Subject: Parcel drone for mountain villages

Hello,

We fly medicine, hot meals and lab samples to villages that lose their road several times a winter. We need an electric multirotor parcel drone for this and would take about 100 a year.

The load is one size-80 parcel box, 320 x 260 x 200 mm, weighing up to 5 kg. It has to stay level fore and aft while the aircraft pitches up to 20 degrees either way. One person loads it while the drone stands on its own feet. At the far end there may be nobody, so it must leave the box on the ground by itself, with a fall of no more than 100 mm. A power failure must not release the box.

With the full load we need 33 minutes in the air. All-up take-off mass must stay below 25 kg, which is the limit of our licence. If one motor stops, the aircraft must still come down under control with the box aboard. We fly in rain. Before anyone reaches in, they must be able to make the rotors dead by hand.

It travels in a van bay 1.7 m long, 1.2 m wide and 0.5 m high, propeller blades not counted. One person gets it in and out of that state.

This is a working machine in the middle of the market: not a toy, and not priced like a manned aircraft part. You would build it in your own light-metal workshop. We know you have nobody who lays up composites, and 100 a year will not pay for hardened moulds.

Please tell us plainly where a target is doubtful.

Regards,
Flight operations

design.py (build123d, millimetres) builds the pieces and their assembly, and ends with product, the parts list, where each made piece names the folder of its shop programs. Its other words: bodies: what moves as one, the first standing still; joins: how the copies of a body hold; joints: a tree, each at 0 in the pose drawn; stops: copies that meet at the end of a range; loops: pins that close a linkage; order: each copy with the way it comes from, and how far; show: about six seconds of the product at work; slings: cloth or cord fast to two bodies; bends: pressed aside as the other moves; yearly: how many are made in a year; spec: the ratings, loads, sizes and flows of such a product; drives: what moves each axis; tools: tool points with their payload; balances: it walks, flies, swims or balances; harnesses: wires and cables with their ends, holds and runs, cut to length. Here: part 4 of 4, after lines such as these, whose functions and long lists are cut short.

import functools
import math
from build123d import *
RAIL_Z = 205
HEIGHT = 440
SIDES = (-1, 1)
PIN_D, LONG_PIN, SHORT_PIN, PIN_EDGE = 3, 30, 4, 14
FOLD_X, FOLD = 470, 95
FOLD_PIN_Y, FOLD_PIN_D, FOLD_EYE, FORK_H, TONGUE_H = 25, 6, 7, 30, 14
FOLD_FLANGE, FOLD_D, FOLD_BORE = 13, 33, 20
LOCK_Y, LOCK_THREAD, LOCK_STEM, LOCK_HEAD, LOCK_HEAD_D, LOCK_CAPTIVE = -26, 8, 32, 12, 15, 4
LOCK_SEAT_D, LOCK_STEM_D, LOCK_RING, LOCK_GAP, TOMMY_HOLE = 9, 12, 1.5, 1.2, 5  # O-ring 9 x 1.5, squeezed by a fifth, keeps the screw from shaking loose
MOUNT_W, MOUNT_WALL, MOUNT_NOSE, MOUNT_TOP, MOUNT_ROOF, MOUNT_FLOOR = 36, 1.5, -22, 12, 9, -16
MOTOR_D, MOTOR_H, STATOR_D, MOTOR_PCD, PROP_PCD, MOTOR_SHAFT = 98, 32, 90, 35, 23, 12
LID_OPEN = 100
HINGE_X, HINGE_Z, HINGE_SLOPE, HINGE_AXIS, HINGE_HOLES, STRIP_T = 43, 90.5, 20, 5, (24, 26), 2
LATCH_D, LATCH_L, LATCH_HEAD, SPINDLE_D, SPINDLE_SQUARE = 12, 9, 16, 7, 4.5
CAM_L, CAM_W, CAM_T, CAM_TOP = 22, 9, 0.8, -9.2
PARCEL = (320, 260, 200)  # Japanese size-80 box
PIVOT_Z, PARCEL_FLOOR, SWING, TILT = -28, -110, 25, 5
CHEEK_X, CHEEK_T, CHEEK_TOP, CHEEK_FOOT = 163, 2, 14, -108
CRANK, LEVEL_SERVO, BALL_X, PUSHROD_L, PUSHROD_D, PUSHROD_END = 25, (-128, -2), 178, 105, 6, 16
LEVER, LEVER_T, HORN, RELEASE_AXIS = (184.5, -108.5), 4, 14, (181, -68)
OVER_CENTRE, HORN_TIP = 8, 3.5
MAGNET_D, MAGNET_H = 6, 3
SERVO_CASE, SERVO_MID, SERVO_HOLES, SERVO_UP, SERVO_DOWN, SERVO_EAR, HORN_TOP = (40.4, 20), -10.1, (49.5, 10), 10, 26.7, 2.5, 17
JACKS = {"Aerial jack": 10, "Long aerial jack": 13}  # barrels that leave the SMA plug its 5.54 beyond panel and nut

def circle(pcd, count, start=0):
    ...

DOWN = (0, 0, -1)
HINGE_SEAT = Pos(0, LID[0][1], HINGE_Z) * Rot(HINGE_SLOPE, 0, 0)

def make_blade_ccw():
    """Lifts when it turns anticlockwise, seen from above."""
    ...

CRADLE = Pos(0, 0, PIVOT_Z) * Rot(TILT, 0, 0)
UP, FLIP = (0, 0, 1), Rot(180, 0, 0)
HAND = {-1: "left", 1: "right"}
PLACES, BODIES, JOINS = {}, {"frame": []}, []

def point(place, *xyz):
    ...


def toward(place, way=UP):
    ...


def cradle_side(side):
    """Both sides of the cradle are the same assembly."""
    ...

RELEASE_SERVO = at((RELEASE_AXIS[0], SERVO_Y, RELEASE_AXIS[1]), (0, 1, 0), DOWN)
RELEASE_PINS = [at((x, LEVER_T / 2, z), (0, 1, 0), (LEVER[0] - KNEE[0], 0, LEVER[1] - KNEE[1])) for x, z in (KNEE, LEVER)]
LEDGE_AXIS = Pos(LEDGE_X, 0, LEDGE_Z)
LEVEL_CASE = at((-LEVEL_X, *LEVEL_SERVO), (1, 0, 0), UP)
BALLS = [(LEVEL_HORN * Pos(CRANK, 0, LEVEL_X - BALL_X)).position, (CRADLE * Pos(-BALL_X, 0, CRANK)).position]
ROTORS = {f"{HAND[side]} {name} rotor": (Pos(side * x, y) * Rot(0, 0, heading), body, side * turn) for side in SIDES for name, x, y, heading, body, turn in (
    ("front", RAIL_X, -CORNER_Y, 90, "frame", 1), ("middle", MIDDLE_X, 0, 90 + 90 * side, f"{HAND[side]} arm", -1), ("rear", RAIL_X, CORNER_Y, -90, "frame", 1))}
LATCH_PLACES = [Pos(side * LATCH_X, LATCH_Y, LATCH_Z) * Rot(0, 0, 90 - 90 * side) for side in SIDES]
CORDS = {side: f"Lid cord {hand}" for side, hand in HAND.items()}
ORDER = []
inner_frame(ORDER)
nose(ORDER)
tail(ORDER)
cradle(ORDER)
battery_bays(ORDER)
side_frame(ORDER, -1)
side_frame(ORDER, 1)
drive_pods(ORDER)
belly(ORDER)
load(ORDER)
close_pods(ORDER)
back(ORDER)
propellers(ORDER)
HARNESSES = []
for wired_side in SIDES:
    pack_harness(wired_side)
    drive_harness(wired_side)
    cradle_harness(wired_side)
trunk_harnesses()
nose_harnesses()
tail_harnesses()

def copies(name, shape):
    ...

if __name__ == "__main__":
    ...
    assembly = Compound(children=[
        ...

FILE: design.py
        *copies("Blade CCW", make_blade_ccw()),  # Blade CCW
    ])

AL, AL_HARD, AL_SHEET, STAINLESS, ACETAL = "aluminium 6061-T6", "aluminium 7075-T6", "aluminium 5052-H32", "stainless steel 303", "acetal (POM)"
BLACK, BARE, BODY_GREY = "black anodised aluminium", "plain aluminium", "#3c3d3c plastic"
MADE = {
    (AL_HARD, BLACK): ["Rail", "Arm", "Spar", "Leg", "Fold fork", "Fold knuckle", "Ledge", "Port dowel", "Rail doubler"],
    (AL, BLACK): ["Clamp cap", "Port cap", "Leg saddle", "Spar saddle", "Arm saddle", "Motor mount", "Cradle brace", "Bay rib", "Bearing housing", "Parcel guide", "Hinge block"],
    (AL, BARE): ["Collar", "Outer rib", "Servo post", "Horn stop", "Stop post", "Hinge strip"],
    (AL_SHEET, BLACK): ["Mount cover", "Cradle cheek"],
    (AL_SHEET, BARE): ["Battery tray", "Nose tray", "Tail tray", "Avionics deck", "Tail shelf"],
    (STAINLESS, "stainless steel"): ["Lock screw", "Stub shaft", "Pushrod"],
    ("stainless steel 304", "stainless steel"): ["Latch keeper"],
    ("stainless spring steel 301", "stainless steel"): ["Latch cam"],
    ("phosphor bronze", "bronze"): ["Friction bush"],
    (ACETAL, "black plastic"): ["Release link"],
    ("ASA", BODY_GREY): ["Upper shell", "Lower shell", "Lid", "Lid sill", "Tip plate"],
    ("ASA", "black plastic"): ["Air pod"],
    ("ASA", "white plastic"): ["Radome"],
    ("ASA", "#9a9a96 plastic"): ["Camera bezel"],
    ("acrylic", "clear"): ["Camera window"],
    ("rubber EPDM", "black rubber"): ["Battery mat", "Stop buffer"],
    ("foam", "dark grey plastic"): ["Foam pad", "Well gasket"],
    ("FR4", "green plastic"): ["Power board"],
}


def thread(d, pitch, start, end, male=False):
    return {"male": male, "d": d, "pitch": pitch, "from": list(start), "to": list(end)}


def on_axis(d, pitch, z0, z1, male=False, points=((0, 0),)):
    return [thread(d, pitch, (*p, z0), (*p, z1), male) for p in points]


def bought(name, material, finish, grams, **more):
    return {"bought": name, "material": material, "finish": finish, "grams": grams, **more}


MOTOR = "brushless outrunner motor 98 x 32, 36N42P, 100 rpm/V, 44.4 V, 10 A in hover, 34 A peak, balanced to G2.5"
LEVEL = "digital servo 40 x 20, steel gears 250:1, magnetic angle sensor, 7.4 V, 5 N m, with 25 mm arm"
RELEASE = "digital servo 40 x 20, steel gears, 7.4 V, 2 N m, with 14 mm arm"
ROD_END, LID_HINGE = "rod end M3, female, right-hand, bore 3, 1.7 kN", "torque hinge 34 x 38, 0.35 N m, with stop at 100 degrees, for M3"
LAMP, BUTTON = "amber LED position lamp 5 V 0.5 W, M10, with nut", "latching push button 16 mm, 1 NC, gold contacts, IP67, with nut"
LATCH = "quarter-turn latch with wing knob, M12 x 1, IP65, O-ring on its spindle, with nut"
PIECES = {
    **{name: {"folder": name.lower().replace(" ", "_"), "material": material, "finish": finish} for (material, finish), names in MADE.items() for name in names},
    "Motor base": bought(MOTOR, "aluminium", BLACK, 55, threads=on_axis(4, 0.7, 0, 7, points=circle(MOTOR_PCD, 4, 45))),
    "Motor windings": bought(MOTOR, "copper", "copper", 175),
    "Motor bearing": bought(MOTOR, "bearing steel", "chrome", 10),
    "Motor bell": bought(MOTOR, "steel", BLACK, 135, threads=on_axis(3, 0.5, MOTOR_H, 26, points=circle(PROP_PCD, 4, 45))),
    **{f"{part} {hand}": bought(f"folding propeller 29 x 9.5, {hand}, matched and balanced to G6.3", material, finish, grams) for hand in ("CW", "CCW")
       for part, material, finish, grams in (("Hub", "aluminium", BLACK, 38), ("Blade", "carbon fibre", "#26272a plastic", 42))},
    "Speed controller": bought("potted brushless speed controller 14S 60 V, 40 A, 470 uF, opto-isolated PWM input, XT60 and MR60 sockets", "aluminium", BLACK, 44),
    "Foot": bought("rubber tube cap 14 x 35, with a steel disc moulded into its floor", "rubber", "black rubber", 5),
    "Level servo": bought(LEVEL, "aluminium", BLACK, 68),
    "Level horn": bought(LEVEL, "aluminium", BARE, 5, threads=on_axis(3, 0.5, HORN_TOP, HORN_TOP - 4, points=[(CRANK, 0)])),
    "Release servo": bought(RELEASE, "PA6", "black plastic", 58),
    "Release horn": bought(RELEASE, "aluminium", BARE, 4, threads=on_axis(3, 0.5, HORN_TOP, HORN_TOP - 4, points=[(HORN, 0)])),
    "Rod end": bought(ROD_END, "zinc steel", "zinc steel", 4.5, threads=on_axis(3, 0.5, -21, -11)),
    "Rod end ball": bought(ROD_END, "bearing steel", "chrome", 1.5),
    "Lock O-ring": {"bought": f"ORING {LOCK_SEAT_D}x{LOCK_RING}"},
    "Bearing outer ring": {"bought": "BEARING 608"},
    "Bearing inner ring": {"bought": "BEARING 608"},
    "Battery": bought("high-density lithium-polymer pack 6S 22.2 V 21 Ah 5 C, with 100 A fuse, protection board and thermistor, anti-spark XT90", "lithium polymer", "#24262b plastic", 2000),
    "Battery strap": bought("hook-and-loop strap 20 x 650 with buckle", "webbing", "#b3261e plastic", 11, flexible=True),
    "Flight controller": bought("flight controller 5 V 3 W, two supply inputs, three IMUs, two barometers", "ABS", "#d9641e plastic", 60),
    "Link computer": bought("link and video computer 5 V 7 W, in a finned case", "aluminium", BLACK, 105),
    "LTE modem": bought("LTE modem, USB, U.FL aerial socket, 5 V 2.5 W", "ABS", "grey plastic", 28),
    "ID beacon": bought("remote ID beacon, CAN, 5 V 0.2 W", "ABS", "white plastic", 8),
    "Telemetry radio": bought("telemetry radio 920 MHz, 5 V 0.5 W", "aluminium", BARE, 9),
    "Receiver": bought("hand-controller receiver 2.4 GHz, U.FL aerial socket, 5 V 0.3 W", "ABS", "black plastic", 6),
    "Damper": bought("self-adhesive gel damper 10 x 8", "silicone", "#2f6fd0 plastic", 0.6),
    "Camera": bought("USB camera 26 x 26, M12 lens, 5 V 1 W", "aluminium", BLACK, 24),
    "Rangefinder": bought("laser rangefinder 40 m, 5 V 0.6 W", "ABS", "black plastic", 20),
    "GNSS receiver": bought("GNSS receiver with compass, CAN, 5 V 0.5 W, on a self-adhesive foot", "ABS", "black plastic", 36),
    "Hall switch": bought("Hall switch 20 x 8 x 6, omnipolar, 2 mT, 5 V 5 mA, with lead", "PA6", "black plastic", 2),
    "Parcel sensor": bought("reflective light switch 20 x 8 x 6, 5 V 15 mA, with lead", "PA6", "black plastic", 2),
    **{name: bought(f"SMA bulkhead jack, IP67, barrel {barrel}", "brass", "gold", 4, threads=on_axis(6.35, 0.706, 0, barrel, True)) for name, barrel in JACKS.items()},
    "Aerial nut": bought("SMA panel nut 1/4-36", "brass", "gold", 0.4, threads=on_axis(6.35, 0.706, 0, 2)),
    **{f"{which} aerial": bought(f"{kind}, SMA", "TPE", "black plastic", grams, threads=on_axis(6.35, 0.706, 0, 7.5)) for which, kind, grams in (
        ("Down", "rod aerial LTE 700 to 2700 MHz, straight", 9), ("Side", "rod aerial 2.4 GHz, angled", 9), ("Tail", "rod aerial 920 MHz", 14))},
    "Lamp": bought(LAMP, "PC", "#ffb020 plastic", 6, threads=on_axis(10, 0.75, 0, -6, True)),
    "Lamp nut": bought(LAMP, "PA6", "black plastic", 0.3, threads=on_axis(10, 0.75, 0, 3)),
    "Stop button": bought(BUTTON, "aluminium", "#c0281e paint", 16, threads=on_axis(16, 1, 0, -15, True)),
    "Stop button nut": bought(BUTTON, "brass", "nickel", 2.4, threads=on_axis(16, 1, 0, 3)),
    "Hinge base": bought(LID_HINGE, "zinc", "black paint", 16),
    "Hinge leaf": bought(LID_HINGE, "zinc", "black paint", 12),

    **{name: bought("lanyard, braided polyester cord 2 x 305 between two crimped M3 eyes, 300 N", "webbing", "black plastic", 2, flexible=True) for name in CORDS.values()},
    "Grommet": bought("rubber grommet for a 19 mm hole, 19 x 15, 1.5 mm panel", "rubber", "black rubber", 1.3, flexible=True),
    "Edge trim": bought("rubber U edge trim for a 1.5 mm panel, by the metre", "rubber", "black rubber", 1.2, flexible=True),
    "Lid seal": bought("self-adhesive soft EPDM foam tape 5 x 2, by the metre", "foam", "black rubber", 2.5, flexible=True),
    "Sill tape": bought("double-sided acrylic foam tape 10 x 1.5, by the metre", "foam", "dark grey plastic", 18, flexible=True),
    **{name: bought("EPDM T-profile 10 x 2.7, by the metre", "rubber EPDM", "black rubber", 16, flexible=True) for name in ("Nose seal", "Tail seal")},
    "Ledge bush": bought("polymer sleeve bearing 4 x 5.5 x 8", "PA6", "dark grey plastic", 0.13),
    "Dowel liner": bought("nylon sleeve bush 13 x 15 x 12", "PA6", "black plastic", 0.6),
    "Port liner": bought("nylon sleeve bush 16 x 18 x 8", "PA6", "black plastic", 0.5),
    "Parcel": bought("corrugated parcel box, size 80", "card", "#cdbfa8 paint", 260, prop=True),
    "Fold pin": bought("shoulder screw 6 x 35, M5, 12.9", "alloy steel 12.9", "blackened steel", 11.5, threads=on_axis(5, 0.8, 0, -9.5, True)),
    "Ledge pin": bought("shoulder screw 4 x 10, M3, 12.9", "alloy steel 12.9", "blackened steel", 2.1, threads=on_axis(3, 0.5, 0, -7, True)),
    "Link pin": bought("shoulder screw 4 x 4, M3 x 4, 12.9", "alloy steel 12.9", "blackened steel", 1.4, threads=on_axis(3, 0.5, 0, -4, True)),
    **{f"Spacer {n}": bought(f"aluminium round spacer M3 x {n}, plain, outside {d}", "aluminium", BARE, grams) for n, d, grams in ((2, 6, 0.1), (10, 8, 1.1))},
    **{f"Standoff {n}": bought(f"male-female hexagon standoff M3 x {n} + 6, 5.5 across flats, aluminium", "aluminium", BLACK, round(0.07 * n, 1),
                               threads=on_axis(3, 0.5, 0, -6, True) + on_axis(3, 0.5, n, max(2, n - 8))) for n in (8, 15, 40, 60, 70)},
    **{name: {"bought": name.replace("Button screw", "ISO7380").replace("Cap screw", "ISO4762"), "finish": "blackened steel"} for name in PLACES if name.startswith(("Button screw", "Cap screw"))},
    **{f"Sunk screw M3x{n}": bought(f"countersunk screw ISO 14581 M3x{n}, hexalobular T10", "steel", "blackened steel", round(0.1 + 0.05 * n, 2), threads=on_axis(3, 0.5, -CHEEK_T, -n, True)) for n in (6, 8, 25)},
    "Clinch nut": {"bought": "CLINCH M3"},
    "Lock nut M3": {"bought": "ISO10511 M3"},
    "Lock nut M5": {"bought": "ISO7040 M5"},
    "Washer M3": {"bought": "ISO7089 M3"},
    "Nut M2": {"bought": "ISO4032 M2"},
    "Latch housing": bought(LATCH, "zinc", "black paint", 7, threads=on_axis(LATCH_D, 1, 0, -LATCH_L, True)),
    "Latch knob": bought(LATCH, "zinc", "black paint", 10, threads=on_axis(3, 0.5, CAM_TOP - CAM_T, CAM_TOP - CAM_T + 7)),
    "Latch nut": bought(LATCH, "brass", "nickel", 1.4, threads=on_axis(LATCH_D, 1, 0, 3)),
    **{name: bought(f"slotted spring pin ISO 8752 {PIN_D} x {n}, heavy duty, 6.32 kN", "spring steel", "zinc steel", round(0.034 * n, 2), flexible=True)
       for name, n in (("Spar pin", LONG_PIN), ("Arm pin", SHORT_PIN))},
    "Disc spring": bought("disc spring DIN 2093 A, 12.5 x 6.2 x 0.7, 660 N", "stainless spring steel 301", "stainless steel", 0.51, flexible=True),
    "Magnet": {"bought": f"MAGNET {MAGNET_D}x{MAGNET_H}"},
}
PIECES["Latch cam"]["flexible"] = True
PIECES["Lock screw"]["threads"] = on_axis(6, 1, -FOLD_FLANGE, -FOLD_FLANGE - LOCK_THREAD, True)
PIECES["Pushrod"]["threads"] = on_axis(3, 0.5, 0, 1 - PUSHROD_END, True) + on_axis(3, 0.5, -PUSHROD_L, PUSHROD_END - 1 - PUSHROD_L, True)
PIECES["Fold fork"]["threads"] = [thread(6, 1, (0, LOCK_Y, 0), (-FOLD_FLANGE, LOCK_Y, 0))]

LOCK_TURNS, RELEASE_TURN, DROP = 360 * (LOCK_THREAD + FOLD_FLANGE + 1), 112.4, RAIL_Z + PIVOT_Z + PARCEL_FLOOR
LIFT_OFF, LEDGE_RISE = PARCEL[2] + 100, 0.6  # the ledges lift the parcel this much as their horns pass dead centre


def hinge(name, on, moves, place, way=UP, **more):
    return {"name": name, "type": "hinge", "on": on, "moves": moves, "at": point(place), "axis": toward(place, way), **more}


def side_joints(side):
    hand, n, here = HAND[side], 1 + (side > 0), cradle_side(side)
    return [
        hinge(f"{hand} fold", "frame", f"{hand} arm", Pos(side * FOLD_X, FOLD_PIN_Y), (0, 0, side), range=[0, FOLD], after={f"{hand} lock": LOCK_TURNS},
              holds_by=[f"Lock screw-{n}", f"Fold fork-{n}"]),
        hinge(f"{hand} lock", "frame", f"{hand} lock", Pos(side * FOLD_X, LOCK_Y), (side, 0, 0), type="screw", pitch=1, range=[0, LOCK_TURNS], comes_out=True),
        hinge(f"{hand} release", "cradle", f"{hand} horn", here * RELEASE_SERVO * Pos(0, 0, SERVO_UP), range=[0, RELEASE_TURN]),
        hinge(f"{hand} link", f"{hand} horn", f"{hand} link", here * RELEASE_PINS[0], DOWN),
        hinge(f"{hand} ledge", "cradle", f"{hand} ledge", here * LEDGE_AXIS, (0, -1, 0), range=[-1, 90]),  # it rises a degree as the horn passes dead centre
        hinge(f"{hand} latch", "lid", f"{hand} latch", LATCH_PLACES[n - 1], range=[0, 90], holds_by=[f"Latch cam-{n}", f"Latch keeper-{n}"]),
    ]


def both(joint, value):
    return {f"{hand} {joint}": value for hand in HAND.values()}


def spin(turns):
    return {rotor: 360 * turns for rotor in ROTORS}


product = {
    "name": "Six-rotor parcel drone",
    "yearly": 100,
    "pieces": PIECES,
    "bodies": BODIES,
    "joins": JOINS,
    "joints": [
        hinge("cradle", "frame", "cradle", CRADLE, (1, 0, 0), range=[-SWING - TILT, SWING - TILT]),
        hinge("level horn", "frame", "level horn", LEVEL_CASE * Pos(0, 0, SERVO_UP)),
        hinge("pushrod", "level horn", "pushrod", Pos(BALLS[0]), (1, 0, 0)),  # both its ends are ball joints
        hinge("lid", "frame", "lid", HINGE_SEAT * Pos(0, 0, HINGE_AXIS), (1, 0, 0), range=[0, LID_OPEN], after=both("latch", 90), holds_by=["Hinge base-1", "Hinge leaf-1"]),
        *side_joints(-1), *side_joints(1),
        *(hinge(rotor, body, rotor, place * Pos(0, 0, MOUNT_TOP), (0, 0, turn)) for rotor, (place, body, turn) in ROTORS.items()),
        hinge("parcel", "cradle", "parcel", CRADLE, DOWN, type="slide", range=[-LEDGE_RISE, LIFT_OFF], after={"cradle": -TILT, **both("release", RELEASE_TURN)}, loose=True),
    ],
    "loops": [
        {"between": ["pushrod", "cradle"], "at": point(Pos(BALLS[1])), "axis": [1, 0, 0]},
        *({"between": [f"{HAND[s]} link", f"{HAND[s]} ledge"], "at": point(cradle_side(s) * RELEASE_PINS[1]), "axis": toward(CRADLE, (0, 1, 0))} for s in SIDES),
    ],
    "stops": [
        {"joint": "lid", "at": LID_OPEN, "between": ["Hinge leaf-1", "Hinge base-1"]},
        *({"joint": f"{hand} fold", "at": angle, "between": [f"Fold knuckle-{n + 1}", f"Fold fork-{n + 1}"]} for n, hand in enumerate(HAND.values()) for angle in (0, FOLD)),
        *({"joint": f"{hand} latch", "at": angle, "between": [f"Latch cam-{n + 1}", f"Latch housing-{n + 1}"]} for n, hand in enumerate(HAND.values()) for angle in (0, 90)),
        *({"joint": f"{hand} release", "at": 0, "between": [f"Release horn-{n + 1}", f"Horn stop-{n + 1}"]} for n, hand in enumerate(HAND.values())),
    ],
    "slings": [[f"{cord}-1", "frame", "lid"] for cord in CORDS.values()],
    "bends": [[f"Latch cam-{n}", f"Latch keeper-{n}"] for n in (1, 2)],
    "drives": [
        *({"joint": rotor, "by": [f"Motor base-{n + 1}", f"Motor bell-{n + 1}"], "rated": 1.5, "peak": 3.2, "speed": 3500 * 6, "brake": False} for n, rotor in enumerate(ROTORS)),
        {"joint": "cradle", "by": ["Level servo-1", "Level horn-1"], "rated": 3.2, "peak": 5, "speed": 60, "brake": False},
        *({"joint": f"{hand} release", "by": [f"Release servo-{n + 1}", f"Release horn-{n + 1}"], "rated": 1.2, "peak": 2, "speed": 95, "brake": False} for n, hand in enumerate(HAND.values())),
    ],
    "tools": [{"on": "Cradle cheek-1", "at": point(CRADLE, 0, 0, PARCEL_FLOOR + PARCEL[2] / 2), "payload_kg": 5}],
    "balances": True,
    "order": ORDER,
    "harnesses": HARNESSES,
    "show": [
        {"move": {**spin(2), "cradle": SWING - TILT}, "seconds": 0.9, "steady": True},
        {"move": {**spin(5), "cradle": -SWING - TILT}, "seconds": 1.3, "steady": True},
        {"move": {**spin(7), "cradle": -TILT}, "seconds": 0.9, "steady": True},
        {"move": {**spin(7.5), **both("release", OVER_CENTRE / 2), "parcel": -LEDGE_RISE}, "seconds": 0.25, "steady": True},
        {"move": {**spin(9), **both("release", RELEASE_TURN)}, "seconds": 0.75, "steady": True},
        {"move": {**spin(10), "parcel": DROP}, "seconds": 0.5, "steady": True},
        {"move": {**spin(14), "parcel": LIFT_OFF}, "seconds": 1.5, "steady": True},
    ],
    "spec": {"grams": 18000, "size": [None, None, HEIGHT], "volts": 44.4, "watts": 2600, "run_hours": 0.55},
}
